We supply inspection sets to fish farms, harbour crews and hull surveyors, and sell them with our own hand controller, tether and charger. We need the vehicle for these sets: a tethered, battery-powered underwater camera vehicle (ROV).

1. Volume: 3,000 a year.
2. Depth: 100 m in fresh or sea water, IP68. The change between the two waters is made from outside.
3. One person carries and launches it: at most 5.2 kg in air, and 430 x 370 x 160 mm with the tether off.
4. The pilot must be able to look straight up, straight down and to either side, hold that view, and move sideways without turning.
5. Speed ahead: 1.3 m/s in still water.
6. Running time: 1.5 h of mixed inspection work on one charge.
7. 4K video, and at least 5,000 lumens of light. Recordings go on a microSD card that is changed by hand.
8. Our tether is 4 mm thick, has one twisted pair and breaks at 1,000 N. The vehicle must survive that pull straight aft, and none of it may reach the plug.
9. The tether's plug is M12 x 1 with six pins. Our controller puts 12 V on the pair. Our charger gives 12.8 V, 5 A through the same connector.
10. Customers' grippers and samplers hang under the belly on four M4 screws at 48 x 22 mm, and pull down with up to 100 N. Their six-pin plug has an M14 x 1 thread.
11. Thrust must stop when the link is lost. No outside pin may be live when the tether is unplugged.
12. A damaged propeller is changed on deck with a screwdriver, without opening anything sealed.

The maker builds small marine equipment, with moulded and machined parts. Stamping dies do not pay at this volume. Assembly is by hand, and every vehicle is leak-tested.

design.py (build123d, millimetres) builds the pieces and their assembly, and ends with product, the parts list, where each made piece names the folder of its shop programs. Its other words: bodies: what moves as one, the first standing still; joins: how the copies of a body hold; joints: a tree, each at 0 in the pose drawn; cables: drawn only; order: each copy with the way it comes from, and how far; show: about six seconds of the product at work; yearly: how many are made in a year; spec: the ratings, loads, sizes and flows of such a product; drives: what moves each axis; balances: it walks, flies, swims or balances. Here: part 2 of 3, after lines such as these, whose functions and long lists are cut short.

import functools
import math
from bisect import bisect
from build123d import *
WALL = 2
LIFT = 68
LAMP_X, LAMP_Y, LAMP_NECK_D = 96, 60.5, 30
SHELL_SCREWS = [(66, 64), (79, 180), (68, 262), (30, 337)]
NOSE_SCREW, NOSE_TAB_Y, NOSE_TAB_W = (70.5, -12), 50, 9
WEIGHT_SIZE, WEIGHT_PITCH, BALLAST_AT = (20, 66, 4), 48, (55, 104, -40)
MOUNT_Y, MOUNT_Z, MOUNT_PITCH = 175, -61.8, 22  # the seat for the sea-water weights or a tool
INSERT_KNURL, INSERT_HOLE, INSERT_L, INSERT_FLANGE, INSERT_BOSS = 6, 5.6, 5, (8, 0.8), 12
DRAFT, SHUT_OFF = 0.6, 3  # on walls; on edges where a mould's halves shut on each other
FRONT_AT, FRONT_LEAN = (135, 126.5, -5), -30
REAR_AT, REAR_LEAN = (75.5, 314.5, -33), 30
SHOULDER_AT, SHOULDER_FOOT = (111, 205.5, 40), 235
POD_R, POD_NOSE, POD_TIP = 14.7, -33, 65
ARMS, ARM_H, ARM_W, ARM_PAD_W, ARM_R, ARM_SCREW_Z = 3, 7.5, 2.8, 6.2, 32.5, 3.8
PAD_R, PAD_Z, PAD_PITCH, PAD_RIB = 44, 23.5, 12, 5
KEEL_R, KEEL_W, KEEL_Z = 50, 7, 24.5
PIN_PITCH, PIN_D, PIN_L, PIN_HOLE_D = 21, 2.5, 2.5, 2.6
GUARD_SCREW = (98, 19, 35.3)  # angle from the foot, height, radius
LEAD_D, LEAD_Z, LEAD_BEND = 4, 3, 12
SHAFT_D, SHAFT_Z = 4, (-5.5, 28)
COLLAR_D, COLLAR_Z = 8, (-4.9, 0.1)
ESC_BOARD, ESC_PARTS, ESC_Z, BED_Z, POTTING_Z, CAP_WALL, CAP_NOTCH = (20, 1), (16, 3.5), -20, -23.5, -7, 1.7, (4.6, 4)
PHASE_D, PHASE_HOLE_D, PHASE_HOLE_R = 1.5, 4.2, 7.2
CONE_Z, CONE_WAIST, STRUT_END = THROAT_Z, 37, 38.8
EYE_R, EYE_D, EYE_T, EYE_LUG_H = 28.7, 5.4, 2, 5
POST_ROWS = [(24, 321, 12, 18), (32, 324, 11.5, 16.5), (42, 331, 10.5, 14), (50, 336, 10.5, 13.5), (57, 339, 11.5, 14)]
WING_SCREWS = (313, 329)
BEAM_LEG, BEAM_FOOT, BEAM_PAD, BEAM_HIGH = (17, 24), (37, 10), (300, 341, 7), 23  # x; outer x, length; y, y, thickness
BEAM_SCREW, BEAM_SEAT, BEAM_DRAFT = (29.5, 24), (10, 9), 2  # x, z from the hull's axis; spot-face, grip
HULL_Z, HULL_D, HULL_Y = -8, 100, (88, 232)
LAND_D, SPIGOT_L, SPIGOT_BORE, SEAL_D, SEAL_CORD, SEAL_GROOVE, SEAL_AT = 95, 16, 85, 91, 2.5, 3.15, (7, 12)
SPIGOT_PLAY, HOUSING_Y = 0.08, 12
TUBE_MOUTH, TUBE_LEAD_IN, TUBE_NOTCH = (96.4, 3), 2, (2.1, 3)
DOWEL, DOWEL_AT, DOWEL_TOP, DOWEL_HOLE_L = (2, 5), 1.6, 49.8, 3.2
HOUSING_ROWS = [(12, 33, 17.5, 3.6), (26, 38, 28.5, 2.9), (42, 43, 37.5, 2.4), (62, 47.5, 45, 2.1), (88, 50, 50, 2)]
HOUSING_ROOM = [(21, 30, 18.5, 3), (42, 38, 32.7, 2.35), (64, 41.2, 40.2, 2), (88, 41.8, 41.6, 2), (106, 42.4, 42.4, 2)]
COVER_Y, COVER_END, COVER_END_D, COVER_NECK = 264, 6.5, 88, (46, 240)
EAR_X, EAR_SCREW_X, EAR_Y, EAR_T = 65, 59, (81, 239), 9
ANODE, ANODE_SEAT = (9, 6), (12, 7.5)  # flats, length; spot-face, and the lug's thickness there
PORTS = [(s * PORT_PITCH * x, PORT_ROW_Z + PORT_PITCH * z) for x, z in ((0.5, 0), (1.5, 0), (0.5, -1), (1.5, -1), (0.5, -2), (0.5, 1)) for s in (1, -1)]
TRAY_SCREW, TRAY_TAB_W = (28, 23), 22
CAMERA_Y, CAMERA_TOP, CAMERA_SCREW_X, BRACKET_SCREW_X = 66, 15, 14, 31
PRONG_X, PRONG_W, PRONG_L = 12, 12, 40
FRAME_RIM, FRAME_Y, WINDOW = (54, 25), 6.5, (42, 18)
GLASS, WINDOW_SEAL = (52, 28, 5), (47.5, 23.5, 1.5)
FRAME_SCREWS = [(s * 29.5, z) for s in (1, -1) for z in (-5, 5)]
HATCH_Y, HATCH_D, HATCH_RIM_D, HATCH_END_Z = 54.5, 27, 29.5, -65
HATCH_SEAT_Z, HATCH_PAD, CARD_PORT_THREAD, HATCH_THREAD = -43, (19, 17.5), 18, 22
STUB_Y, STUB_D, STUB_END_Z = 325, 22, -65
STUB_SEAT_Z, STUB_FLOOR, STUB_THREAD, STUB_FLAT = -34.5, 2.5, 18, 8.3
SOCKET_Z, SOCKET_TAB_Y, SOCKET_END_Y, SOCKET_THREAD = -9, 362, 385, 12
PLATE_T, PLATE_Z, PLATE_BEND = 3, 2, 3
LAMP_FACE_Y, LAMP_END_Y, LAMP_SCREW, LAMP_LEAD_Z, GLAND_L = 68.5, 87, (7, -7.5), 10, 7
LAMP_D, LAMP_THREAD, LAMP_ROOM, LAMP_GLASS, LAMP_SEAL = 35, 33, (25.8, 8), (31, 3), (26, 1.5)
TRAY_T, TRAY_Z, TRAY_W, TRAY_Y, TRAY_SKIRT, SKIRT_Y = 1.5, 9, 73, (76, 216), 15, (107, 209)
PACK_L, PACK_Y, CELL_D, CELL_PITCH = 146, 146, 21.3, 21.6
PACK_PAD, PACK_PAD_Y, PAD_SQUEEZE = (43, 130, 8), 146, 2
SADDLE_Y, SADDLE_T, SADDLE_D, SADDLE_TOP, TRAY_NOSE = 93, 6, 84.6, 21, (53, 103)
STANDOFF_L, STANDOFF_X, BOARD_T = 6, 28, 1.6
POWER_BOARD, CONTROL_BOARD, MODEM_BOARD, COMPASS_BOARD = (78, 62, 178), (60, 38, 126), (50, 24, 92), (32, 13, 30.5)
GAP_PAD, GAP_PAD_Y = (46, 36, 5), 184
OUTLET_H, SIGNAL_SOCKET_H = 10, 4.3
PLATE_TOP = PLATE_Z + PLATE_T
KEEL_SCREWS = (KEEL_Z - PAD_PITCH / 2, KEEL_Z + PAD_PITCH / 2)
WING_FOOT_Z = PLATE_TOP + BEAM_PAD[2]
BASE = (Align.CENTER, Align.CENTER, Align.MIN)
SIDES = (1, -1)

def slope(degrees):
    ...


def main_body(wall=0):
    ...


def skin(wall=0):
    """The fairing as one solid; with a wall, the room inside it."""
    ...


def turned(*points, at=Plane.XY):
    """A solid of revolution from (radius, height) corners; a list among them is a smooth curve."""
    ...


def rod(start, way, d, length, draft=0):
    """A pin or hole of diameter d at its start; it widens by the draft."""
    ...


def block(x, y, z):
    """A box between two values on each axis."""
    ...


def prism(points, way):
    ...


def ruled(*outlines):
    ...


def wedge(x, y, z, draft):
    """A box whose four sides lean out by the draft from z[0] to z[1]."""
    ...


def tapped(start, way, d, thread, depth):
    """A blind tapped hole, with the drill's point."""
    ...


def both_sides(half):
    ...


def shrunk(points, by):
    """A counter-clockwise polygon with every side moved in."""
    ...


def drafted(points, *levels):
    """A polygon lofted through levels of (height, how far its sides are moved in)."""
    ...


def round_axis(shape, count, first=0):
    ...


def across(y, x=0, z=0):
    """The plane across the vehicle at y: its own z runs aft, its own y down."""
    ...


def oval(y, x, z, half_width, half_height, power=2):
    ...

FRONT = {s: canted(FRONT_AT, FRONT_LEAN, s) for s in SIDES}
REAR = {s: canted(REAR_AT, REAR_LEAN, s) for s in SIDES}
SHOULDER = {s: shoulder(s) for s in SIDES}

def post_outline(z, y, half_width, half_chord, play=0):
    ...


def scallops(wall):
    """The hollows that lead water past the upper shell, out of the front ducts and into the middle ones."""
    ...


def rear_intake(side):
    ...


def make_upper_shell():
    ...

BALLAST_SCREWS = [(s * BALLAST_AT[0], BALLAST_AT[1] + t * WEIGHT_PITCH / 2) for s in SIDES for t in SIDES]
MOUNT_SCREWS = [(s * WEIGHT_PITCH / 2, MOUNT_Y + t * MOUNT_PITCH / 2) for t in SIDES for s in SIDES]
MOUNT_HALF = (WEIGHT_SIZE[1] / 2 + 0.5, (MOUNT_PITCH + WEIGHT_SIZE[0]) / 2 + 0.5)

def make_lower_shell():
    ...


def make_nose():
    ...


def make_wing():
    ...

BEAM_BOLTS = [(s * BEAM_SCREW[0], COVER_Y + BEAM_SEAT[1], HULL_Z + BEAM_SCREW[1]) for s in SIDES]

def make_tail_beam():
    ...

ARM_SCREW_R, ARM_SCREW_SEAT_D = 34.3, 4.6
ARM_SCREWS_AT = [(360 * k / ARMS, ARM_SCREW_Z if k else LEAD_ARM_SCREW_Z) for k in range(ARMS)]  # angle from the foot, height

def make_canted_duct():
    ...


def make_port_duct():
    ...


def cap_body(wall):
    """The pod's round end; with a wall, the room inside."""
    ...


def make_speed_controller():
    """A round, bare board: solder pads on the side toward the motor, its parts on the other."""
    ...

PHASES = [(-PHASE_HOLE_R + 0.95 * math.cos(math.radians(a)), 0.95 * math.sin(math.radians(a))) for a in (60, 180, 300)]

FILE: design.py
def pour(floor, surface):
    """Epoxy in the cap between two levels, round the controller and its four leads."""
    with BuildPart() as epoxy:
        add(cap_body(CAP_WALL) & block((-20, 20), (-20, 20), (floor, surface)))
        add(make_speed_controller(), mode=Mode.SUBTRACT)
        add([rod((x, y, ESC_Z), (0, 0, 1), d, POTTING_Z - ESC_Z) for x, y, d in [(PHASE_HOLE_R, 0, LEAD_D), *((x, y, PHASE_D) for x, y in PHASES)]], mode=Mode.SUBTRACT)
    return epoxy.part


def make_controller_bed():
    """The first pour: it holds the controller clear of the cap."""
    return pour(POD_NOSE, BED_Z)


def make_potting():
    """The second pour: 13 mm over the solder joints, and 10 mm along the lead's jacket."""
    return pour(BED_Z, POTTING_Z)


# Pressure hull. Its pieces are drawn about the hull's axis, in the vehicle's directions.

HULL_AXIS = across(0)
EAR_TOP = PLATE_Z - HULL_Z
HATCH_SEAT = HATCH_SEAT_Z - HULL_Z


def make_hull_tube():
    """Each mouth is wider than the O-rings as far as its notch goes, so that they pass it untouched."""
    (front, rear), r, land, (mouth, plain), (wide, deep) = HULL_Y, HULL_D / 2, LAND_D / 2, TUBE_MOUTH, TUBE_NOTCH
    end = lambda y, way: [(land, y + way * (plain + TUBE_LEAD_IN)), (mouth / 2, y + way * plain), (mouth / 2, y), (r, y)]
    with BuildPart() as tube:
        add(turned(*end(front, 1), *end(rear, -1)[::-1], at=HULL_AXIS))
        with BuildSketch():
            with Locations((0, front), (0, rear)):
                SlotOverall(2 * deep, wide, rotation=90)
        extrude(amount=r, mode=Mode.SUBTRACT)
    return tube.part


DOWELS_Y = (HULL_Y[0] + DOWEL_AT, HULL_Y[1] - DOWEL_AT)


def dowel_hole(y):
    """For the dowel that clocks an end in the tube's notch."""
    r, floor = DOWEL[0] / 2, LAND_D / 2 - DOWEL_HOLE_L
    return turned((0, HULL_D / 2), (r, HULL_D / 2), (r, floor), (0, floor - 0.6 * r), at=Plane(origin=(0, y, 0)))


def spigot_outline(way):
    """(radius, length from the shoulder) of a spigot with its two O-ring grooves."""
    r = (LAND_D - SPIGOT_PLAY) / 2
    grooves = [p for at in SEAL_AT for p in ((r, at - SEAL_GROOVE / 2), (SEAL_D / 2, at - SEAL_GROOVE / 2), (SEAL_D / 2, at + SEAL_GROOVE / 2), (r, at + SEAL_GROOVE / 2))]
    return [(x, way * z) for x, z in [(r, 0), *grooves, (r, SPIGOT_L - 0.8), (r - 0.8, SPIGOT_L)]]


def spigot_cut(y, way):
    """What the lathe takes off a cast end: shoulder, spigot, grooves and end face."""
    outline = [(70, 0), *spigot_outline(way), (0, way * SPIGOT_L), (0, way * (SPIGOT_L + 5)), (70, way * (SPIGOT_L + 5))]
    return turned(*outline, at=across(y))


def cast_spigot(y, way):
    r = LAND_D / 2 + 1
    return turned((0, 0), (r + 0.5, 0), (r, way * (SPIGOT_L + 1)), (0, way * (SPIGOT_L + 1)), at=across(y))


def ears(y, way):
    """Lugs that the frame plate is screwed to, as cast, with stock on top."""
    section = lambda s, v, d: [(s * 40, v, EAR_TOP - EAR_T + d), (s * (EAR_X - d), v, EAR_TOP - EAR_T + d), (s * (EAR_X - d), v, EAR_TOP + 1.5 - d), (s * 40, v, EAR_TOP + 1.5 - d)]
    return [ruled(section(s, y + way, 0), section(s, y - way * 14, 0.45)) for s in SIDES]


def ear_cuts(y):
    """The milled seats and tapped holes of two lugs, and under each a spot-face for its anode."""
    seats = [block((s * 49.5, s * 80), (y - 12, y + 12), (EAR_TOP, EAR_TOP + 30)) for s in SIDES]
    seats += [rod((s * EAR_SCREW_X, y, EAR_TOP - ANODE_SEAT[1]), (0, 0, -1), ANODE_SEAT[0], 3) for s in SIDES]
    return seats + [rod((s * EAR_SCREW_X, y, EAR_TOP + 1), (0, 0, -1), 4, EAR_T + 2) for s in SIDES]


HULL_SCREWS = [(s * EAR_SCREW_X, y) for y in EAR_Y for s in SIDES]


def make_anode():
    """It is screwed onto a hull screw's end, and is eaten in place of the casting's machined faces."""
    return nut(4, *ANODE)


def housing_room():
    """The hollow that the die's core leaves: less two ribs for the camera, and a pad that backs the card port's seat by 3 mm or more all round."""
    room = Solid.make_loft([oval(y, 0, 0, w, h, n) for y, w, h, n in HOUSING_ROOM])
    rib = lambda s, y, x, z: [(s * x, y, -z), (s * 46, y, -z), (s * 46, y, z), (s * x, y, z)]
    pad = lambda y, x, z: [(-x, y, -48), (x, y, -48), (x, y, z), (-x, y, z)]
    ribs = [ruled(rib(s, 18, 25.5, 4.2), rib(s, CAMERA_Y, 27, 3)) for s in SIDES]
    return room.cut(*ribs, ruled(pad(18, HATCH_PAD[0], HATCH_SEAT + 9.5), pad(HATCH_Y + HATCH_PAD[1], HATCH_PAD[1], HATCH_SEAT + 8)))


@functools.cache
def housing_casting():
    y, w, h, n = HOUSING_ROWS[0]
    rows = [(y - 1, w - 0.4, h - 0.8, n), *HOUSING_ROWS[1:-1], (HULL_Y[0] + 1, *HOUSING_ROWS[-1][1:])]
    with BuildPart() as casting:
        add(Solid.make_loft([oval(y, 0, 0, w, h, n) for y, w, h, n in rows]))
        add([cast_spigot(HULL_Y[0], 1), *ears(HULL_Y[0], 1)])
        add(housing_room(), mode=Mode.SUBTRACT)
    return casting.part


def rounded_slab(y, size, radius, depth):
    """A rounded rectangle across the hull's axis, from y aft."""
    with BuildPart() as slab:
        with BuildSketch(across(y)):
            RectangleRounded(*size, radius)
        extrude(amount=depth)
    return slab.part


GLASS_POCKET, GLASS_CORNER, SEAL_CORNER, WINDOW_CORNER = (GLASS[0] + 0.4, GLASS[1] + 0.4), 7, 5.5, 3.2
WINDOW_GROOVE = (2, 1.15)


def make_front_housing():
    seat, (wide, deep) = HOUSING_Y + GLASS[2], WINDOW_GROOVE
    groove = rounded_slab(seat, [v + wide for v in WINDOW_SEAL[:2]], SEAL_CORNER + wide / 2, deep) - rounded_slab(seat, [v - wide for v in WINDOW_SEAL[:2]], SEAL_CORNER - wide / 2, deep)
    with BuildPart() as housing:
        add(housing_casting())
        add([spigot_cut(HULL_Y[0], 1), block((-60, 60), (0, HOUSING_Y), (-60, 60)), *ear_cuts(EAR_Y[0]), dowel_hole(DOWELS_Y[0])], mode=Mode.SUBTRACT)
        add([rounded_slab(HOUSING_Y, GLASS_POCKET, GLASS_CORNER, GLASS[2]), groove, rounded_slab(seat, WINDOW, WINDOW_CORNER, 5)], mode=Mode.SUBTRACT)
        add([tapped((x, HOUSING_Y, z), (0, 1, 0), 2, 5, 6.5) for x, z in FRAME_SCREWS], mode=Mode.SUBTRACT)
        add([tapped((s * BRACKET_SCREW_X, CAMERA_Y, 0), (0, -1, 0), 3, 7, 9) for s in SIDES], mode=Mode.SUBTRACT)
        add([rod((0, HATCH_Y, HATCH_SEAT), (0, 0, -1), HATCH_D + 1, 20), rod((0, HATCH_Y, HATCH_SEAT), (0, 0, 1), CARD_PORT_THREAD, 11)], mode=Mode.SUBTRACT)
    return housing.part


def cover_room():
    y, floor = HULL_Y[1] - SPIGOT_L, COVER_Y - COVER_END
    room = turned((0, y - 2), (SPIGOT_BORE / 2, y - 2), (SPIGOT_BORE / 2 - 1.3, floor - 3), (SPIGOT_BORE / 2 - 4.3, floor), (0, floor), at=HULL_AXIS)
    x, z = TRAY_SCREW
    rib = [(x - 3.6, -z + 2.2), (x - 1.5, -z + 4.2), (x + 2, -z + 4.4), (x + 12, -z - 3), (x + 6, -z - 10), (x - 4.2, -z - 1.2)]
    ribs = [drafted([(s * u, v) for u, v in rib][::-s], (y - 3, 0), (floor + 1, -1.1)).transform_shape(HULL_AXIS.reverse_transform) for s in SIDES]
    return room.cut(*ribs)


@functools.cache
def cover_casting():
    y, r = HULL_Y[1], HULL_D / 2
    with BuildPart() as casting:
        add(turned((0, y - 1), (r, y - 1), (r - 0.15, y + 3.5), COVER_NECK, (COVER_END_D / 2, COVER_Y - 1), (COVER_END_D / 2 - 2, COVER_Y + 1), (0, COVER_Y + 1), at=HULL_AXIS))
        add([cast_spigot(y, -1), *ears(y, -1)])
        add(cover_room(), mode=Mode.SUBTRACT)
    return casting.part


def make_rear_cover():
    with BuildPart() as cover:
        add(cover_casting())
        add([spigot_cut(HULL_Y[1], -1), block((-60, 60), (COVER_Y, COVER_Y + 5), (-60, 60)), *ear_cuts(EAR_Y[1]), dowel_hole(DOWELS_Y[1])], mode=Mode.SUBTRACT)
        add([rod((x, COVER_Y, z), (0, -1, 0), PORT_THREAD_D, COVER_END) for x, z in PORTS], mode=Mode.SUBTRACT)
        add([tapped((s * TRAY_SCREW[0], HULL_Y[1] - SPIGOT_L, TRAY_SCREW[1]), (0, 1, 0), 3, 8, 10) for s in SIDES], mode=Mode.SUBTRACT)
        add([tapped((s * BEAM_SCREW[0], COVER_Y, BEAM_SCREW[1]), (0, -1, 0), 5, 13, 15.5) for s in SIDES], mode=Mode.SUBTRACT)
    return cover.part


FRAME_PLATE, FRAME_FLANGE, FRAME_STEP, FRAME_CORNERS = (65, 34, 10), 2.5, (49, 21, 4), (2.5, 2.2)


def make_window_frame():
    flange = HOUSING_Y - FRAME_FLANGE
    with BuildPart() as frame:
        add([rounded_slab(flange, FRAME_PLATE[:2], FRAME_PLATE[2], FRAME_FLANGE), rounded_slab(FRAME_Y, FRAME_RIM, FRAME_CORNERS[0], flange - FRAME_Y)])
        add([rounded_slab(FRAME_Y, FRAME_STEP[:2], FRAME_CORNERS[1], FRAME_STEP[2]), rounded_slab(FRAME_Y, WINDOW, FRAME_CORNERS[1], HOUSING_Y)], mode=Mode.SUBTRACT)
        add([turned((0, 0), (2.3, 0), (1.1, 1.2), (1.1, 3), (0, 3), at=across(flange, x, z)) for x, z in FRAME_SCREWS], mode=Mode.SUBTRACT)
    return frame.part


def make_window():
    return rounded_slab(HOUSING_Y, GLASS[:2], GLASS_CORNER, GLASS[2])


def make_window_seal():
    """O-ring 41 x 1.5, as it lies in its groove."""
    with BuildPart() as seal:
        with BuildSketch(across(HOUSING_Y + GLASS[2] + WINDOW_GROOVE[1] / 2), mode=Mode.PRIVATE) as track:
            RectangleRounded(*WINDOW_SEAL[:2], SEAL_CORNER)
        path = track.sketch.wire()
        add(Solid.sweep(Face(Wire.make_circle(WINDOW_SEAL[2] / 2, Plane(origin=path @ 0, z_dir=path % 0))), path))
    return seal.part


# Card port and its hatch: z = 0 is the housing's seat, and z runs into the hull.

HATCH_RIM_Z = -61.5
HATCH_SEAL, SEAL_SEAT_W = (21, 1.5), 2
PORT_GROOVE, HATCH_GROOVE_D, HATCH_BORE = (21.4, 1.15), 21.6, 24  # both rings are stretched onto their seats
CARD_PORT_Z = {"top": 7.5, "flange": -2.2, "barrel": -6.2, "thread": -8.2, "end": -13.5}
HATCH_SEAL_Z, HATCH_THREAD_END, HATCH_FLOOR = -4.2, -15, -19.7
READER_D, READER_TOP, CARD_PORT_KEY = 17, -2, 10


def card_port_outline():
    """(radius, z) from the stem's end to the outer end."""
    top, flange, barrel, thread, end = CARD_PORT_Z.values()
    stem, r, land, seat, neck, half = CARD_PORT_THREAD / 2, HATCH_D / 2, HATCH_BORE / 2 - 0.05, HATCH_GROOVE_D / 2, HATCH_THREAD / 2, SEAL_SEAT_W / 2
    groove = [(land, HATCH_SEAL_Z + half), (seat, HATCH_SEAL_Z + half), (seat, HATCH_SEAL_Z - half), (land, HATCH_SEAL_Z - half)]
    return [(stem - 0.7, top), (stem, top - 0.7), (stem, 2), (stem - 0.8, 2), (stem - 0.8, 0), (r, 0), (r, flange), (land, flange), *groove,
            (land, barrel), (neck - 0.8, barrel), (neck - 0.8, thread), (neck, thread), (neck, end + 0.7), (neck - 0.7, end)]


def make_card_port():
    """An anodised neck that stays in the housing: it carries the card's socket out past the belly, and takes the hatch's thread and seal."""
    top, end, (inner, sunk), bore = CARD_PORT_Z["top"], CARD_PORT_Z["end"], PORT_GROOVE, READER_D / 2
    with BuildPart() as port:
        add(turned((0, top), *card_port_outline(), (bore + 0.3, end), (bore, end + 0.3), (bore, READER_TOP), (0, READER_TOP)))
        add(turned((inner / 2, 0), (inner / 2 + SEAL_SEAT_W, 0), (inner / 2 + SEAL_SEAT_W, -sunk), (inner / 2, -sunk)), mode=Mode.SUBTRACT)
        with BuildSketch(Plane.XY.offset(READER_TOP)):
            RegularPolygon(CARD_PORT_KEY / 2, 6, major_radius=False)
        extrude(amount=top - READER_TOP, mode=Mode.SUBTRACT)
    return port.part


def hatch_outline():
    """(radius, z) from the mouth down to the grip."""
    r, rim, end = HATCH_D / 2, HATCH_RIM_Z - HATCH_SEAT_Z, HATCH_END_Z - HATCH_SEAT_Z
    return [(r, CARD_PORT_Z["flange"]), (r, rim + 0.75), (r - 0.4, rim + 0.75), (r - 0.4, rim - 0.75), (r + 0.4, rim - 0.75), (r + 0.4, end + 0.6), (r - 0.2, end)]


def hatch_bore():
    """(radius, z) from the mouth: the O-ring's lead-in and land, and the start of the thread."""
    mouth, r, step = CARD_PORT_Z["flange"], HATCH_BORE / 2, CARD_PORT_Z["barrel"] - 0.4
    return [(r + 0.4, mouth), (r, mouth - 1.1), (r, step), (HATCH_THREAD / 2, step)]


def make_card_hatch():
    """The screw cap under the nose, over the memory card."""
    thread, core = HATCH_THREAD / 2, HATCH_THREAD / 2 - 0.5
    with BuildPart() as hatch:
        add(turned(*hatch_outline(), (0, HATCH_END_Z - HATCH_SEAT_Z), (0, HATCH_FLOOR), (core, HATCH_FLOOR), (core, HATCH_THREAD_END), (thread, HATCH_THREAD_END), *hatch_bore()[::-1]))
    return hatch.part


PORT_THREAD_D, PORT_FLATS, PORT_HEAD, PORT_FLANGE, PORT_SEAL, PORT_SEAL_GROOVE = 8, 12, 5.5, (15, 2), (10, 1.5), (2, 1.15)
GLAND_NOSE, GLAND_NUT_Z, GLAND_NUT_L = (10, 7), 6.5, 10


def hexagon(flats, high):
    with BuildPart() as bar:
        with BuildSketch():
            RegularPolygon(flats / 2, 6, major_radius=False)
        extrude(amount=high)
    return bar.part


def port_fitting(nose):
    """A threaded body with a hexagon, and a flange whose O-ring lies well outside the tapped hole; the sealing face is z = 0."""
    r, (wide, deep) = PORT_SEAL[0] / 2, PORT_SEAL_GROOVE
    with BuildPart() as fitting:
        add([hexagon(PORT_FLATS, PORT_HEAD), rod((0, 0, 0), (0, 0, 1), *PORT_FLANGE), rod((0, 0, 0), (0, 0, -1), PORT_THREAD_D, COVER_END), rod((0, 0, PORT_HEAD), (0, 0, 1), *nose)])
        add(turned((r, 0), (r + wide, 0), (r + wide, deep), (r, deep)), mode=Mode.SUBTRACT)
    return fitting.part


def make_hull_penetrator():  # its bore and the rubber cone round the lead are not drawn
    return port_fitting(GLAND_NOSE)


def make_penetrator_nut():
    """It drives the penetrator's rubber cone onto the lead's jacket; z = 0 is its mouth."""
    d, deep = GLAND_NOSE[0], PORT_HEAD + GLAND_NOSE[1] - GLAND_NUT_Z
    with BuildPart() as cap:
        add([hexagon(PORT_FLATS, deep + 1), rod((0, 0, deep + 1), (0, 0, 1), PORT_FLATS - 1, GLAND_NUT_L - deep - 1, -25)])
        add([rod((0, 0, 0), (0, 0, 1), d, deep), rod((0, 0, 0), (0, 0, 1), LEAD_D + 0.3, GLAND_NUT_L)], mode=Mode.SUBTRACT)
    return cap.part


def make_relief_valve():
    """A sprung poppet under a vented cap; for the leak test the vacuum pump goes on in the cap's place."""
    with BuildPart() as valve:
        add(port_fitting((11, 8)))
        add(rod((0, 0, -COVER_END), (0, 0, 1), 4.5, COVER_END), mode=Mode.SUBTRACT)
        add(round_axis(rod((3, 0, PORT_HEAD + 4), (1, 0, 0), 2.5, 3), 4), mode=Mode.SUBTRACT)
    return valve.part


def make_depth_sensor():
    return port_fitting((7, 3))


def make_lamp_gland():
    with BuildPart() as gland:
        add([hexagon(9.5, 4), rod((0, 0, 0), (0, 0, -1), 6, GLAND_L), rod((0, 0, 4), (0, 0, 1), 5, 2)])
        add(turned((3, 0), (4.3, 0), (4.3, 0.78), (3, 0.78)), mode=Mode.SUBTRACT)
    return gland.part


# Lamps: z runs aft from the can's front face.

LAMP_L, LAMP_SEAL_SEAT, LED_SIZE, LED_PAD = LAMP_END_Y - LAMP_FACE_Y, (29.6, 1.15), (14, 1.3), 0.2
LED_SEAT = LAMP_ROOM[1] - LED_PAD


def can_outline():
    thread = LAMP_THREAD / 2
    return [(thread - 0.7, 0), (thread, 0.7), (thread, 5), (thread - 0.8, 5), (thread - 0.8, 7), (LAMP_D / 2, 7), (LAMP_D / 2, LAMP_L - 0.5), (LAMP_D / 2 - 0.5, LAMP_L)]


def make_lamp_can():
    (room, deep), (seat, step) = LAMP_ROOM, LAMP_SEAL_SEAT
    with BuildPart() as can:
        add(turned(*can_outline(), (0, LAMP_L), (0, deep), (room / 2, deep), (room / 2, step), (seat / 2, step), (seat / 2, 0)))
        add([tapped((s * LAMP_SCREW[0], -LAMP_SCREW[1], LAMP_L), (0, 0, -1), 3, 6.5, 8) for s in SIDES], mode=Mode.SUBTRACT)
        add(rod((0, -LAMP_LEAD_Z, LAMP_L), (0, 0, -1), 6, LAMP_L - deep), mode=Mode.SUBTRACT)
    return can.part


BEZEL_D, BEZEL_END, BEZEL_MOUTH = 36, 6, 24.6


def make_lamp_bezel():
    front, lip, neck = LAMP_Y - LAMP_FACE_Y, -LAMP_GLASS[1], LAMP_NECK_D / 2
    with BuildPart() as bezel:
        add(turned((BEZEL_MOUTH / 2, front), (neck - 0.4, front), (neck, front + 0.4), (neck, lip - 1.2), (BEZEL_D / 2 - 1.2, lip - 1.2), (BEZEL_D / 2, lip), (BEZEL_D / 2, BEZEL_END), (LAMP_THREAD / 2, BEZEL_END),
                   (LAMP_THREAD / 2, -0.8), (LAMP_THREAD / 2 - 0.5, -0.8), (LAMP_THREAD / 2 - 0.5, lip), (BEZEL_MOUTH / 2, lip)))
    return bezel.part


def reflector_outline(low=0.2):
    rim, foot = LAMP_ROOM[0] / 2 - 0.1, LED_SEAT - LED_SIZE[1]
    return [(12, low), (rim, low), (rim, low + 1.8), (rim - 1.1, low + 1.8), (5.6, foot), (4, foot), (4, foot - 0.4)]


def make_reflector():
    with BuildPart() as reflector:
        add(turned(*reflector_outline()))
    return reflector.part


def make_led():
    with BuildPart() as led:
        add(rod((0, 0, LED_SEAT), (0, 0, -1), *LED_SIZE))
    return led.part


def make_led_pad():
    with BuildPart() as pad:
        add(rod((0, 0, LED_SEAT), (0, 0, 1), LED_SIZE[0], LED_PAD))
    return pad.part


def make_lamp_glass():
    with BuildPart() as glass:
        add(rod((0, 0, 0), (0, 0, -1), *LAMP_GLASS))
    return glass.part


# Sockets: z runs outward from the panel's outer face. Their backs lie in the water, and are moulded onto their leads.

SOCKET_TAIL, BOOT_L, PANEL_NUT_T = 7.5, 8, 3


def socket_boot():
    """(radius, z) of the moulding between lead and socket."""
    end = -SOCKET_TAIL - BOOT_L
    return [(0, end), (3, end), (4.8, end + 4), (4.8, -SOCKET_TAIL)]


def make_tether_socket():
    long, r = SOCKET_END_Y - SOCKET_TAB_Y, SOCKET_THREAD / 2
    with BuildPart() as socket:
        add(turned(*socket_boot(), (r, -SOCKET_TAIL), (r, 0), (7.5, 0), (7.5, 2), (7, 2), (7, long - 9), (6, long - 9), (6, long), (0, long)))
    return socket.part


PLUG_L = 40


def make_tether_plug():
    with BuildPart() as plug:
        add(turned((6, 0), (7.5, 0), (8, 0.5), (8, 12), (6.5, 13), (6, 26), (3.5, 32), (3.2, PLUG_L), (0, PLUG_L), (0, 9), (6, 9)))
    return plug.part


STUB_L, STUB_CAP_D, STUB_NUT_FLATS = 17, 19, (20, 7)
CAP_THREAD = (14, 9.5, 11.2)  # diameter, length, drilled depth
CAP_SEAL, CAP_SEAL_SEAT = (14, 1), (16.5, 0.78)
CAP_FLUTES = (10, 3, STUB_CAP_D / 2 + 0.9, 4.5)  # count, cutter, its circle, plain length


def make_accessory_socket():
    """It goes in from inside the belly, and stays on its lead when the belly comes off."""
    flange, barrel, nose = STUB_D / 2, STUB_THREAD / 2, CAP_THREAD[0] / 2
    with BuildPart() as socket:
        add(turned(*socket_boot(), (barrel, -SOCKET_TAIL), (flange, -STUB_FLOOR - 2), (flange, -STUB_FLOOR), (barrel, -STUB_FLOOR), (barrel, STUB_L), (nose, STUB_L), (nose, STUB_L + 8), (0, STUB_L + 8)))
        add(block((STUB_FLAT, flange), (-flange, flange), (-STUB_FLOOR, STUB_L)), mode=Mode.SUBTRACT)
    return socket.part


def make_accessory_nut():
    """A sleeve over the socket's barrel, with two flats; it is done up from outside."""
    (flats, long), r, end = STUB_NUT_FLATS, STUB_D / 2, STUB_L - 0.3
    with BuildPart() as sleeve:
        add(turned((STUB_THREAD / 2, 0), (r, 0), (r, end - 0.5), (r - 0.5, end), (STUB_THREAD / 2, end)))
        add([block((s * flats / 2, s * r), (-r, r), (end - long, end)) for s in SIDES], mode=Mode.SUBTRACT)
    return sleeve.part


def make_accessory_cap():
    end, (d, thread, depth), (count, flute, circle, plain) = STUB_SEAT_Z - STUB_END_Z, CAP_THREAD, CAP_FLUTES
    seat, step = CAP_SEAL_SEAT
    bore = [(0, STUB_L + depth), (d / 2 - 0.5, STUB_L + depth), (d / 2 - 0.5, STUB_L + thread), (d / 2, STUB_L + thread), (d / 2, STUB_L + step), (seat / 2, STUB_L + step), (seat / 2, STUB_L)]
    with BuildPart() as cap:
        add(turned((STUB_CAP_D / 2, STUB_L), (STUB_CAP_D / 2, end - 1.5), (STUB_CAP_D / 2 - 1.5, end), (0, end), *bore))
        add(round_axis(rod((circle, 0, STUB_L + plain), (0, 0, 1), flute, end), count), mode=Mode.SUBTRACT)
    return cap.part


SLIDE_AT, SLIDE_WAY, SLIDE_L = (14, 358, 49), (0.6, 0.8, 0), 12
FERRULE_AT, FERRULE_WAY, FERRULE_L = (55, 400, 55.5), (0.75, 0.64, 0.17), 10
CORD_D = 3.5


def cord_sleeve(long, collar=0):
    """It squeezes both legs of the anchor loop; a collar of that length stands at each end."""
    with BuildPart() as sleeve:
        with BuildSketch():
            SlotOverall(2 * CORD_D + 2.4, CORD_D + 2.1)
        extrude(amount=long)
        if collar:
            with BuildSketch(Plane.XY, Plane.XY.offset(long - collar)):
                SlotOverall(2 * CORD_D + 3.4, CORD_D + 3.1)
            extrude(amount=collar)
        with BuildSketch():
            SlotOverall(2 * CORD_D - 0.2, CORD_D - 0.4)
        extrude(amount=long, mode=Mode.SUBTRACT)
    return sleeve.part


def make_ferrule():
    """Swaged: it closes the anchor loop, where that joins the tether."""
    return cord_sleeve(FERRULE_L)


def make_slide():
    """Pushed up by hand, it draws the loop round the post; pushed back to the ferrule, it opens 200 mm of cord to go over the wing."""
    return cord_sleeve(SLIDE_L, 2.5)


# Sheet metal. A tab is (root, outward direction, angle up, straight length, half width, holes as (across, along, d), corner radius).


TAB_CORNER = 3

def tab_on(plane, seat, angle, half, past, corner=TAB_CORNER):
    """The tab of the frame plate that lies on a duct's foot, on the port side: two screw holes between two pin holes."""
    holes = [(s * pitch / 2, d) for pitch, d in ((PAD_PITCH, 3.4), (PIN_PITCH, PIN_HOLE_D)) for s in SIDES]
    centre = plane.from_local_coords(seat)
    face, turn = PLATE_TOP if angle < 0 else PLATE_Z, math.radians(abs(angle))
    run, tangent = abs(centre.Z - face) / math.sin(turn), (PLATE_BEND + PLATE_T) * math.tan(turn / 2)
    return ((centre.X - run * math.cos(turn) - tangent, centre.Y), (1, 0), angle, run - tangent + past, half, [(u, run - tangent, d) for u, d in holes], corner)


def plate_tabs():
    reach, flat = PLATE_BEND + PLATE_T, PLATE_Z - PLATE_BEND
    port = [
        ((NOSE_SCREW[0], NOSE_TAB_Y + reach), (0, -1), -90, flat - NOSE_SCREW[1] + 5, NOSE_TAB_W / 2, [(0, flat - NOSE_SCREW[1], 3.4)], TAB_CORNER),
        ((LAMP_X, LAMP_END_Y + reach), (0, -1), -90, flat - LAMP_SCREW[1] + 4.5, 11.5, [(s * LAMP_SCREW[0], flat - LAMP_SCREW[1], 3.4) for s in SIDES], TAB_CORNER),
        tab_on(FRONT[1], (PAD_R, 0, PAD_Z), -90 - FRONT_LEAN, 15.5, PAD_RIB),
        tab_on(SHOULDER[1], (KEEL_R, 0, KEEL_Z), SHOULDER_FOOT - 270, 14, 4.2),
        tab_on(REAR[1], (PAD_R, 0, PAD_Z), 90 - REAR_LEAN, 14, PAD_RIB, 7.5),
    ]
    starboard = [((-x, y), (-u, v), *rest) for (x, y), (u, v), *rest in port]
    return port + starboard + [((0, SOCKET_TAB_Y - reach), (0, 1), -90, flat - SOCKET_Z + 9.5, 13, [(0, flat - SOCKET_Z, SOCKET_THREAD + 0.2)], 8)]


def plate_outline():
    nose, lamp, front, middle, rear, *_, tail = (tab[0] for tab in plate_tabs())
    half = [(36, 298), (47, 286), (50, 270), (50, nose[1]), (nose[0] + NOSE_TAB_W / 2, nose[1]), (nose[0] + NOSE_TAB_W / 2, lamp[1]), (107.5, lamp[1]), (107.5, 95), (96, 102), (front[0], 110), (front[0], 143), (86, 165), (86, 190), (middle[0], 206), (middle[0], 246),
            (75, 256), (75, 268), (62, 288), (rear[0], 300), (rear[0], 330), (35, 344), (14, tail[1])]
    return both_sides(half)


def plate_holes():
    holes = [(s * x, y, 4) for x, y in SHELL_SCREWS for s in SIDES] + [(x, y, 4.5) for x, y in HULL_SCREWS]
    return holes + [(0, y, 5.5) for y in WING_SCREWS]


def bent_tab(tab, z, thick, radius):
    (x, y), (u, v), angle, length, half, holes, corner = tab
    up, out = Vector(0, 0, 1), Vector(u, v, 0)
    way = math.copysign(1, angle)
    hinge = Axis(Vector(x, y, z + thick / 2 + way * (radius + thick / 2)), out.cross(up) * way)
    flat = Plane(origin=(x, y, z), x_dir=out)
    root = Face(Wire.make_polygon([flat.from_local_coords((0, a, b)) for a, b in ((-half, 0), (half, 0), (half, thick), (-half, thick))]))
    with BuildPart() as leg:
        with BuildSketch(flat) as outline:
            Rectangle(length, 2 * half, align=(Align.MIN, Align.CENTER))
            fillet(outline.vertices().group_by(Axis.X)[-1], corner)
            for side, along, d in holes:
                with Locations((along, side)):
                    Circle(d / 2, mode=Mode.SUBTRACT)
        extrude(amount=thick)
    return [Solid.revolve(root, abs(angle), hinge), leg.part.rotate(hinge, abs(angle))]


def bent_sheet(outline, holes, tabs, z, thick, radius):
    with BuildPart() as sheet:
        with BuildSketch(Plane.XY.offset(z)):
            add(Face(Wire.make_polygon(outline)))
            for x, y, d in holes:
                with Locations((x, y)):
                    Circle(d / 2, mode=Mode.SUBTRACT)
        extrude(amount=thick, dir=(0, 0, 1))
        for tab in tabs:
            add(bent_tab(tab, z, thick, radius))
    return sheet.part


def make_frame_plate():
    return bent_sheet(plate_outline(), plate_holes(), plate_tabs(), PLATE_Z, PLATE_T, PLATE_BEND)


def board_holes(board):
    wide, long, y = board
    rows = (0,) if board in (MODEM_BOARD, COMPASS_BOARD) else SIDES
    return [(s * min(wide / 2 - 4, STANDOFF_X), y + t * (long / 2 - 4)) for s in SIDES for t in rows]


STANDOFFS = [p for board in (POWER_BOARD, CONTROL_BOARD, MODEM_BOARD) for p in board_holes(board)]
TRAY_HALF, TRAY_END = TRAY_W / 2 - TRAY_T, TRAY_Y[1] - 2 * TRAY_T


def tray_outline():
    nose, shoulder = TRAY_NOSE[0] / 2, TRAY_NOSE[1]
    return both_sides([(nose - 4, TRAY_Y[0]), (nose, TRAY_Y[0] + 4), (nose, shoulder), (TRAY_HALF, shoulder + 2), (TRAY_HALF, TRAY_END)])


def tray_tabs():
    rise = TRAY_SCREW[1] - TRAY_Z - 2 * TRAY_T
    skirts = [((s * TRAY_HALF, sum(SKIRT_Y) / 2), (s, 0), -90, TRAY_SKIRT - 2 * TRAY_T, (SKIRT_Y[1] - SKIRT_Y[0]) / 2, [], TAB_CORNER) for s in SIDES]
    middle = TRAY_HALF - TRAY_TAB_W / 2
    return skirts + [((s * middle, TRAY_END), (0, 1), 90, rise + 3.7, TRAY_TAB_W / 2, [(s * (middle - TRAY_SCREW[0]), rise, 3.4)], TAB_CORNER) for s in SIDES]


def tray_holes():
    return [(x, y, 4.2) for x, y in STANDOFFS]


def make_tray():
    return bent_sheet(tray_outline(), tray_holes(), tray_tabs(), TRAY_Z, TRAY_T, TRAY_T)


PRONG_TOP = CAMERA_TOP + 2 * TRAY_T
COMPASS_Z = PRONG_TOP - STANDOFF_L - BOARD_T


def bracket_outline():
    return both_sides([(20, -CAMERA_TOP), (35, -4), (35, 4), (20, 13)])


def bracket_holes():
    return [(0, 0, 14)] + [(s * x, 0, 3.4) for x in (CAMERA_SCREW_X, BRACKET_SCREW_X) for s in SIDES]


def bracket_tabs():
    """Two prongs that reach forward over the camera, and carry the compass over its lens, as far from the pack as the hull allows."""
    return [((s * PRONG_X, -CAMERA_TOP), (0, -1), -90, PRONG_L, PRONG_W / 2, [(0, CAMERA_Y - TRAY_T - COMPASS_BOARD[2], 4.2)], TAB_CORNER) for s in SIDES]


def make_camera_bracket():
    return bent_sheet(bracket_outline(), bracket_holes(), bracket_tabs(), 0, TRAY_T, TRAY_T)


def make_trim_weight():
    """Two lie inside as ballast; two more go under the belly for sea water."""
    with BuildPart() as weight:
        with BuildSketch():
            RectangleRounded(*WEIGHT_SIZE[:2], 5)
            with GridLocations(0, WEIGHT_PITCH, 1, 2):
                Circle(2.25, mode=Mode.SUBTRACT)
        extrude(amount=WEIGHT_SIZE[2])
    return weight.part


# Electrics


def bare_board(board):
    wide, long, y = board
    with BuildPart() as bare:
        with BuildSketch():
            Rectangle(wide, long)
            with Locations(*((u, v - y) for u, v in board_holes(board))):
                Circle(1.6, mode=Mode.SUBTRACT)
        extrude(amount=BOARD_T)
    return bare.part


def make_power_board():
    return bare_board(POWER_BOARD)


def make_control_board():
    return bare_board(CONTROL_BOARD)


def make_compass_board():
    return bare_board(COMPASS_BOARD)


MODEM_SOCKETS = {"tether": (4, 8), "accessory": (-4, 8), "control": (-12, 8), "camera": (12, -8)}


def make_modem():
    with BuildPart() as modem:
        add([bare_board(MODEM_BOARD), block((-16, 16), (-4, 4), (BOARD_T, BOARD_T + 3))])
        add([block((x - 3, x + 3), (y - 2.5, y + 2.5), (BOARD_T, BOARD_T + SIGNAL_SOCKET_H)) for x, y in MODEM_SOCKETS.values()])
    return modem.part


def make_gap_pad():
    """It leads the heat of the power board's switches and lamp drivers into the tray."""
    with BuildPart() as pad:
        Box(*GAP_PAD, align=BASE)
    return pad.part


PACK_TOP = TRAY_Z - PACK_PAD[2] + PAD_SQUEEZE
UPPER_CELLS = [(k * CELL_PITCH, PACK_TOP - CELL_D / 2) for k in (-1, 0, 1)]
LOWER_CELLS = [(s * CELL_PITCH / 2, UPPER_CELLS[0][1] - CELL_PITCH * math.sin(math.radians(60))) for s in SIDES]


def pack_section():
    """The outline round three cells over two."""
    with BuildSketch() as section:
        Polygon(UPPER_CELLS[2], UPPER_CELLS[0], *LOWER_CELLS[::-1], align=None)
        offset(amount=CELL_D / 2)
    return section.sketch


def make_battery():
    """Two bays of five places, in three holders: nine 21700 cells, and the protection board in the tenth."""
    with BuildPart() as pack:
        with BuildSketch(Plane.XZ):
            Polygon(UPPER_CELLS[2], UPPER_CELLS[0], *LOWER_CELLS[::-1], align=None)
            with Locations(*UPPER_CELLS, *LOWER_CELLS):
                Circle(CELL_D / 2)
        extrude(amount=PACK_L / 2 - 1, both=True)
        with BuildSketch(*(Plane.XZ.offset(k * (PACK_L / 2 - 13)) for k in (-1, 0, 1))):
            add(pack_section())
        extrude(amount=13, both=True)
    return pack.part


def make_battery_pad():
    with BuildPart() as pad:
        Box(*PACK_PAD, align=(Align.CENTER, Align.CENTER, Align.MAX))
    return pad.part


def make_saddle():
    """A rubber horseshoe round the pack: it carries the front of pack and tray in the housing's bore, any way up."""
    with BuildPart() as saddle:
        with BuildSketch():
            Circle(SADDLE_D / 2)
            add(pack_section(), mode=Mode.SUBTRACT)
            with Locations((0, UPPER_CELLS[0][1])):
                Rectangle(TRAY_NOSE[0] + 0.5, SADDLE_D, align=(Align.CENTER, Align.MIN), mode=Mode.SUBTRACT)
            with Locations((0, SADDLE_TOP)):
                Rectangle(SADDLE_D, SADDLE_D, align=(Align.CENTER, Align.MIN), mode=Mode.SUBTRACT)
        extrude(amount=SADDLE_T)
    return saddle.part


STRAP_Y, STRAP = (118, 160), (8, 0.8)


def make_strap():
    """A cable tie, as it lies round tray and battery."""
    x, top, hem, (u, v), r = TRAY_W / 2 + TRAY_T, TRAY_Z + TRAY_T, TRAY_Z + TRAY_T - TRAY_SKIRT - 1.5, LOWER_CELLS[0], CELL_D / 2
    fall = math.atan2(hem - v, x - u) + math.asin(r / math.hypot(hem - v, x - u))
    heel = u + r * math.tan(fall / 2)
    with BuildPart() as strap:
        with BuildSketch(Plane.XZ) as band:
            Polygon((x, top), (-x, top), (-x, hem), (-heel, v - r), (heel, v - r), (x, hem), align=None)
            fillet(band.vertices().sort_by(Axis.Y)[2:], 2.9)
            fillet(band.vertices().group_by(Axis.Y)[0], r)
            inside = band.sketch_local
            offset(amount=STRAP[1])
            add(inside, mode=Mode.SUBTRACT)
        extrude(amount=STRAP[0] / 2, both=True)
    return strap.part


CARD, CARD_TOP = (1, 11, 15), -4  # microSD card; its top, from the card port's seat
CARD_NOTCH = (0.4, (-8.2, -7))  # depth, and its ends from the card's top
VIDEO_SOCKET, READER_SOCKET = (3.5, CAMERA_Y + 2), (CAMERA_Y, -CAMERA_TOP - 1.5)  # z and the mouth's y; the mouth's y and z


def make_camera():
    """Wide lens, sensor and encoder board in one case, with two sockets that look aft: for the modem, and underneath for the card's lead."""
    lens = HOUSING_Y + GLASS[2] + 1
    with BuildPart() as camera:
        add(block((-20, 20), (38, CAMERA_Y), (-CAMERA_TOP, CAMERA_TOP)))
        add(turned((0, lens), [(3, lens), (5.5, lens + 0.8), (7, lens + 2)], (8, lens + 2), (8, lens + 8), (6.5, lens + 9), (6.5, 38), (0, 38), at=HULL_AXIS))
        add([block((-4, 4), (CAMERA_Y, VIDEO_SOCKET[1]), (VIDEO_SOCKET[0] - 1.5, VIDEO_SOCKET[0] + 1.5)), block((-4, 4), (READER_SOCKET[0] - 6, READER_SOCKET[0]), (READER_SOCKET[1] - 1.5, -CAMERA_TOP))])
        add([rod((s * CAMERA_SCREW_X, CAMERA_Y, 0), (0, -1, 0), 3, 6) for s in SIDES], mode=Mode.SUBTRACT)
    return camera.part


def make_card_reader():
    """It fills the card port's bore; a funnel leads into the slot, where a sprung latch drops into the card's notch."""
    (thick, wide, _), end, (catch, notch) = (v / 2 for v in CARD), CARD_PORT_Z["end"], CARD_NOTCH
    with BuildPart() as reader:
        add(rod((0, 0, READER_TOP), (0, 0, -1), READER_D - 0.1, READER_TOP - end))
        add([block((-thick, thick), (-wide, wide), (end, CARD_TOP)), wedge((-thick, thick), (-wide, wide), (end + 1.2, end), 50)], mode=Mode.SUBTRACT)
        add([block((-2.5, 2.5), (wide + a, wide + b), (end, CARD_TOP - 1)) for a, b in ((-1, 0), (0.5, 1.5))], mode=Mode.SUBTRACT)
        add([block((s * thick, s * 2.5), (wide - 1, wide + 1.5), (end, CARD_TOP - 1)) for s in SIDES], mode=Mode.SUBTRACT)
        add(block((-thick, thick), (wide - catch, wide), [CARD_TOP + z for z in notch]))
    return reader.part


def make_memory_card():
    with BuildPart() as card:
        Box(*CARD, align=(Align.CENTER, Align.CENTER, Align.MAX))
        add(block((-1, 1), (CARD[1] / 2 - CARD_NOTCH[0], CARD[1] / 2), CARD_NOTCH[1]), mode=Mode.SUBTRACT)
    return card.part


def make_desiccant():
    with BuildPart() as sachet:
        Box(32, 22, 7, align=BASE)
        fillet(sachet.edges(), 2)
    return sachet.part


# Standard parts. A screw's origin is the middle of the face under its head.


def screw(d, length, head, high, key=0, point=0.12):
    """A pan, button or cap head: with a hexagon socket of that key, or a cross recess."""
    with BuildPart() as part:
        top = [(head / 2, high * 0.9), (head * 0.45, high)] if high >= d else [[(head / 2, high * 0.35), (head * 0.42, high * 0.75), (head * 0.29, high)]]
        add(turned((0, -length), (d * (0.38 if point < 0.5 else 0.1), -length), (d / 2, point * d - length), (d / 2, 0), (head / 2, 0), *top, (0, high)))
        with BuildSketch(Plane.XY.offset(high)):
            if key:
                RegularPolygon(key / 2, 6, major_radius=False)
            else:
                Rectangle(head * 0.5, head * 0.12)
                Rectangle(head * 0.12, head * 0.5)
        extrude(amount=-high * 0.55, mode=Mode.SUBTRACT)
    return part.part


def tapping_screw(d, length):
    return screw(d, length, round(1.9 * d, 1), 0.83 * d, point=0.8)


def make_frame_screw():
    with BuildPart() as part:
        add(turned((0, -6), (0.8, -6), (1, -5.8), (1, -1.24), (2.24, 0), (0, 0)))
        with BuildSketch():
            RegularPolygon(0.65, 6, major_radius=False)
        extrude(amount=-0.9, mode=Mode.SUBTRACT)
    return part.part


def make_set_screw():
    with BuildPart() as part:
        add(turned((0, -3), (0.95, -3), (1.25, -2.7), (1.25, 0), (0, 0)))
        with BuildSketch():
            RegularPolygon(0.65, 6, major_radius=False)
        extrude(amount=-1.2, mode=Mode.SUBTRACT)
    return part.part


def nut(d, flats, high):
    with BuildPart() as part:
        with BuildSketch():
            RegularPolygon(flats / 2, 6, major_radius=False)
            Circle(d / 2, mode=Mode.SUBTRACT)
        extrude(amount=high)
    return part.part


def make_standoff():
    with BuildPart() as part:
        add(turned((1.5, 0), (2.1, 0), (2.1, STANDOFF_L), (1.5, STANDOFF_L)))
    return part.part


def make_insert():  # its knurl stands 0.4 over the hole and melts into the boss; it is drawn at the hole's size
    """Set hot from inside, so that the screw draws its flange onto the boss; z = 0 is under the flange."""
    (flange, thick), r = INSERT_FLANGE, INSERT_HOLE / 2
    with BuildPart() as part:
        add(turned((2, thick), (flange / 2, thick), (flange / 2, 0), (r, 0), (r, 0.5 - INSERT_L), (r - 0.2, -INSERT_L), (2, -INSERT_L)))
    return part.part


def make_dowel():
    r, long = DOWEL[0] / 2, DOWEL[1]
    with BuildPart() as part:
        add(turned((0, 0), (r - 0.2, 0), (r, 0.2), (r, long - 0.2), (r - 0.2, long), (0, long)))
    return part.part


def o_ring(bore, cord):
    with BuildPart() as part:
        Torus((bore + cord) / 2, cord / 2)
    return part.part


# Buoyancy foam

FOAM_GAP = 0.4


def hull_shadow(grow):
    """The hull with room round it; the rear end is a shallow cone, for draft."""
    rows = [(y, w + grow, h + grow, n) for y, w, h, n in HOUSING_ROWS[1:]]
    r = HULL_D / 2 + grow
    rear = turned((0, HULL_Y[0] - 4), (r + 0.1, HULL_Y[0] - 4), (r + 0.1, HULL_Y[1] + 3.7), (COVER_NECK[0] + grow + 0.3, COVER_NECK[1] + 0.5), (COVER_END_D / 2 + grow, COVER_Y + grow), (0, COVER_Y + grow + 6), at=across(0, 0, HULL_Z))
    return [Solid.make_loft([oval(y, 0, HULL_Z, w, h, n) for y, w, h, n in rows]), rear]


def screw_ways(places, d, z, way):
    """Room round the shells' posts or wells, and round their roots."""
    return [rod((s * x, y, z), (0, 0, way), d, 75, DRAFT) for x, y in places for s in SIDES]


def beam_shadow(low, grow):
    """The tail beam with room round it, and the fittings between its feet."""
    (inner, outer), (wide, long), (first, last, _), top = BEAM_LEG, BEAM_FOOT, BEAM_PAD, PLATE_TOP + BEAM_HIGH + grow
    leg = wedge((inner - grow, outer + grow), (COVER_Y, last + grow + 0.5), (top, low), 1)
    leg &= prism([(0, COVER_Y - 5, low), (0, last + 25, low), (0, last + 25, WING_FOOT_Z + 1.5 + grow), (0, last, WING_FOOT_Z + 1.5 + grow), (0, COVER_Y + long + 3, top - 0.2), (0, COVER_Y - 5, top - 0.2)], (50, 0, 0))
    feet = wedge((-wide - grow, wide + grow), (COVER_Y - 5 - grow, COVER_Y + long + 5 + grow), (top, low), 1)
    return [feet, leg, leg.mirror(Plane.YZ), wedge((-outer, outer), (first - grow, last + grow), (WING_FOOT_Z + grow, low), 1)]


def upper_foam_hollows(grow=0):
    """Ways for the lamps' leads, and room for the hull, its screws, the tail beam and the wing's foot."""
    low = PLATE_TOP - 3
    lane = [(45, 75), (64, 75), (64, 97), (100, 97), (100, 107), (72, 111), (56, 126), (56, 232), (64, 233), (64, 245), (56, 246), (56, 276), (44, 290), (31, 290), (31, 270)]
    roof, crown = PLATE_TOP + 6 + grow, 38
    hollows = hull_shadow(0.5 + grow) + beam_shadow(low, 0.6 + grow) + [drafted(shrunk(both_sides(lane), -grow), (low, 0.4 - (roof - low) * slope(SHUT_OFF)), (roof, 0.4))]
    return hollows + [Solid.make_loft([post_outline(z, *POST_ROWS[0][1:], 0.3 + grow + (crown - z) * slope(SHUT_OFF + 1)) for z in (WING_FOOT_Z - 1, crown + 2)])]


@functools.cache
def make_upper_foam():
    half = [(14, 100), (14, 48), (30, 33), (47, 33), (52, 44), (57, 56), (57, 72), (74, 74), (76, 92), (91, 94), (91, 102), (84, 113), (81, 127), (84, 141), (92, 154), (101, 164), (92, 186), (84, 196), (75, 202), (73, 248),
            (81, 250), (76, 276), (63, 291), (39, 299), (39, 330), (46, 334), (42, 346), (26, 360)]
    with BuildPart() as foam:
        add(drafted(both_sides(half), (PLATE_TOP, 0), (60, 1.5)) & skin(WALL + FOAM_GAP))
        add(upper_foam_hollows() + scallops(WALL + FOAM_GAP) + screw_ways(SHELL_SCREWS[1:], 8, 0, 1), mode=Mode.SUBTRACT)
    return foam.part


FOAM_TOP, FOAM_SPLIT = PLATE_Z - FOAM_GAP, SHELL_SCREWS[2][1]


def channel(outline, floor, grow):
    """Its sides lean in toward the floor, and cross the outline a little under the foam's top."""
    return drafted(shrunk(outline, -grow), *((z, (FOAM_TOP + (floor - FOAM_TOP) / 3 - z) * slope(SHUT_OFF)) for z in (FOAM_TOP + 3, floor - grow)))


def lower_foam_hollows(grow=0):
    """Room for the hull, its lugs with their anodes and the plate's tabs, and ways for the thrusters' leads."""
    lugs = [(67.5, 50), (67.5, 90.5), (51.3, 90.5), (51.3, 203), (100, 203), (100, 248), (59, 248), (59, 280)]
    lane = [(50, 130), (66, 120), (66, 144), (56.5, 160), (56.5, 214), (76, 204), (79, 212), (59.5, 236), (59.5, 280)]
    front = [(57, 128), (72, 109), (110, 109), (110, 144), (57, 144)]
    ways = [channel(both_sides(lugs), -9, grow), channel(both_sides(lane), -13.5, grow), *(channel([(s * x, y) for x, y in front][::s], -22, grow) for s in SIDES)]
    ways.append(channel(both_sides([(56.5, 196), (56.5, 218), (66, 213), (69, 220), (59.5, 236), (59.5, 280)]), -17.5, grow))
    anodes = [rod((x, y, PLATE_Z - ANODE_SEAT[1] - ANODE[1] - 0.6 - grow), (0, 0, 1), ANODE_SEAT[0] + 2 * grow, 8, 2) for x, y in HULL_SCREWS]
    return hull_shadow(0.5 + grow) + ways + anodes


def ballast_pockets():
    (x, y, z), (wide, long, thick) = BALLAST_AT, WEIGHT_SIZE
    heads = [rod((u, v, z + thick + 4.2), (0, 0, -1), 9, 5, 2) for u, v in BALLAST_SCREWS]
    return heads + [wedge(sorted((s * (x - wide / 2 - 2), s * (x + wide / 2 + 0.6))), (y - long / 2 - 0.6, y + long / 2 + 0.6), (z + thick + 0.5, -70), 2) for s in SIDES]


def root_reliefs():
    """Outboard of the middle wells the foam ends blunt, clear of their roots."""
    x, y = SHELL_SCREWS[1]
    return [wedge(sorted((s * x, s * (x + 25))), (y - 6.5, y + 6.5), (-25, -70), 2) for s in SIDES]


@functools.cache
def make_lower_foam():
    wide, long = (v + WALL + 1 for v in MOUNT_HALF)
    fore, aft = MOUNT_Y - long, MOUNT_Y + long
    half = [(26, 108), (42.5, 108), (42.5, 56), (54, 56), (57, 70), (74, 73), (76, 95), (101, 95), (92, 108), (84, 116), (84, 140), (96, 150), (103, 161), (96, 176), (88, 196), (86.5, 220), (82.5, 250), (80, FOAM_SPLIT), (14, FOAM_SPLIT), (14, aft), (wide, aft), (wide, fore), (14, fore)]
    with BuildPart() as foam:
        add(drafted(both_sides(half), (FOAM_TOP, 0), (-70, 1.6)) & skin(WALL + FOAM_GAP))
        add(lower_foam_hollows() + ballast_pockets() + root_reliefs() + screw_ways(SHELL_SCREWS[1:3], 11.4, 5, -1), mode=Mode.SUBTRACT)
    return foam.part


def tail_foam_hollows(grow=0):
    """Ways for the thrusters' and the sockets' leads."""
    return [channel(both_sides([(60, 255), (60, 301), (30, 301), (30, 313)]), -24, grow), channel(both_sides([(58, 285), (58, 320), (35, 320), (30, 328), (10, 328), (10, 360)]), -16, grow), hull_shadow(0.5 + grow)[1]]


@functools.cache
def make_tail_foam():
    first = FOAM_SPLIT + FOAM_GAP
    half = [(10, 321), (22, 309), (22, 288), (34.5, 286), (34.5, first), (80, first), (77.5, 274), (62, 278), (50, 287), (42, 303), (42, 326), (47, 338), (38, 353), (24, 367), (14, 367), (14, 353)]
    with BuildPart() as foam:
        add(drafted(both_sides(half), (FOAM_TOP, 0), (-60, 1.5)) & main_body(WALL + FOAM_GAP))
        add(tail_foam_hollows() + screw_ways(SHELL_SCREWS[2:], 11.8, 5, -1) + [rear_intake(s) for s in SIDES], mode=Mode.SUBTRACT)
        add(rod((0, STUB_Y, -50), (0, 0, 1), STUB_D + 5.6, 55, DRAFT), mode=Mode.SUBTRACT)
    return foam.part


# Places

AFLOAT = Pos(0, 0, LIFT)
IN_HULL = AFLOAT * Pos(0, 0, HULL_Z)
THRUSTERS = {f"{where} {name}": planes[s] for where, planes in (("front", FRONT), ("middle", SHOULDER), ("rear", REAR)) for s, name in zip(SIDES, ("port", "starboard"))}
PODS = [AFLOAT * plane.location for plane in THRUSTERS.values()]
ROTOR_TURN = 50
ROTORS = [pod * Rot(0, 0, ROTOR_TURN) for pod in PODS]
CANTED = PODS[:2] + PODS[4:]
LAMPS = [AFLOAT * across(LAMP_FACE_Y, s * LAMP_X).location for s in SIDES]
HATCH = AFLOAT * Pos(0, HATCH_Y, HATCH_SEAT_Z)
BOARD_Z = TRAY_Z + STANDOFF_L
UP, DOWN, AFT, FORE = (0, 0, 1), (0, 0, -1), (0, 1, 0), (0, -1, 0)


def facing(point, way):
    """The place of a screw or fitting whose head looks that way."""
    return Plane(origin=point, z_dir=way).location


PORT_PLACES = [IN_HULL * across(COVER_Y, x, z).location for x, z in PORTS]
GLANDS = [lamp * Pos(0, -LAMP_LEAD_Z, LAMP_L) for lamp in LAMPS]
SLIDE, FERRULE = (Plane(origin=at, x_dir=(way[1], -way[0], 0), z_dir=way) for at, way in ((SLIDE_AT, SLIDE_WAY), (FERRULE_AT, FERRULE_WAY)))
STUB = AFLOAT * Plane(origin=(0, STUB_Y, STUB_SEAT_Z), x_dir=(1, 0, 0), z_dir=DOWN).location
ARM_SCREWS = [pod * Rot(0, 0, turn) * facing((ARM_SCREW_R, 0, z), (1, 0, 0)) for pod in PODS for turn, z in ARM_SCREWS_AT]
CONE_SCREWS = [pod * Rot(0, 0, 180 + 360 * k / ARMS) * Pos(EYE_R, 0, CONE_Z + EYE_T) for pod in PODS for k in range(ARMS)]
WEIGHTS = [Pos(s * BALLAST_AT[0], *BALLAST_AT[1:]) for s in SIDES] + [Pos(0, MOUNT_Y + s * MOUNT_PITCH / 2, MOUNT_Z - WEIGHT_SIZE[2]) * Rot(0, 0, 90) for s in SIDES]
PAD_SCREWS = [pod * facing((PAD_R + PLATE_T, s * PAD_PITCH / 2, PAD_Z), (1, 0, 0)) for pod in CANTED for s in SIDES]
PYLON_SCREWS = [pod * facing((KEEL_R + PLATE_T, 0, z), (1, 0, 0)) for pod in PODS[2:4] for z in KEEL_SCREWS]
GUARD_SCREWS = [pod * Rot(0, 0, -s * GUARD_SCREW[0]) * facing((GUARD_SCREW[2], 0, GUARD_SCREW[1]), (1, 0, 0)) for pod, s in zip(PODS[2:4], SIDES)]
SET_SCREWS = [rotor * facing((SHAFT_D / 2 + 3, 0, sum(COLLAR_Z) / 2), (1, 0, 0)) for rotor in ROTORS]


def each(places, piece):
    return [place * piece for place in places]


if __name__ == "__main__":
    small_screw, duct_screw = tapping_screw(2.2, 6.5), tapping_screw(2.9, 9.5)
    m3_screw, m4_screw, m5_screw = screw(3, 6, 5.7, 1.65, 2), screw(4, 10, 7.6, 2.2, 2.5), screw(5, 20, 8.5, 5, 4)
    assembly = Compound(children=[
        AFLOAT * make_frame_plate(),  # Frame plate-1
        AFLOAT * make_upper_shell(),  # Upper shell-1
        AFLOAT * make_lower_shell(),  # Lower shell-1
        AFLOAT * make_nose(),  # Nose fairing-1
        AFLOAT * make_wing(),  # Tail wing-1
        AFLOAT * make_upper_foam(),  # Upper buoyancy foam-1
        AFLOAT * make_lower_foam(),  # Lower buoyancy foam-1
        AFLOAT * make_tail_foam(),  # Tail buoyancy foam-1
        *each([AFLOAT * place for place in WEIGHTS], make_trim_weight()),  # Trim weight
        *each([AFLOAT * Pos(x, y, BALLAST_AT[2] + WEIGHT_SIZE[2]) for x, y in BALLAST_SCREWS], tapping_screw(4.2, 13)),  # Weight screw
        *each([AFLOAT * Pos(x, y, MOUNT_Z + INSERT_L) for x, y in MOUNT_SCREWS], make_insert()),  # Mount insert
        *each([AFLOAT * facing((x, y, MOUNT_Z - WEIGHT_SIZE[2]), DOWN) for x, y in MOUNT_SCREWS], m4_screw),  # Mount screw, nylon patch
        *each([AFLOAT * facing((s * x, y, PLATE_Z - 2.5), DOWN) for x, y in SHELL_SCREWS for s in SIDES], tapping_screw(3.5, 16)),  # Shell screw
        *each([AFLOAT * facing((s * NOSE_SCREW[0], NOSE_TAB_Y + PLATE_T, NOSE_SCREW[1]), AFT) for s in SIDES], duct_screw),  # Nose screw
        *each([AFLOAT * facing((0, y, PLATE_Z), DOWN) for y in WING_SCREWS], m5_screw),  # Wing screw, thread lock
        AFLOAT * make_tail_beam(),  # Tail beam-1
        *each([AFLOAT * facing(at, AFT) for at in BEAM_BOLTS], m5_screw),  # Beam screw, thread lock
        *each(CANTED, make_canted_duct()),  # Canted duct
        PODS[2] * make_port_duct(),  # Port middle duct-1
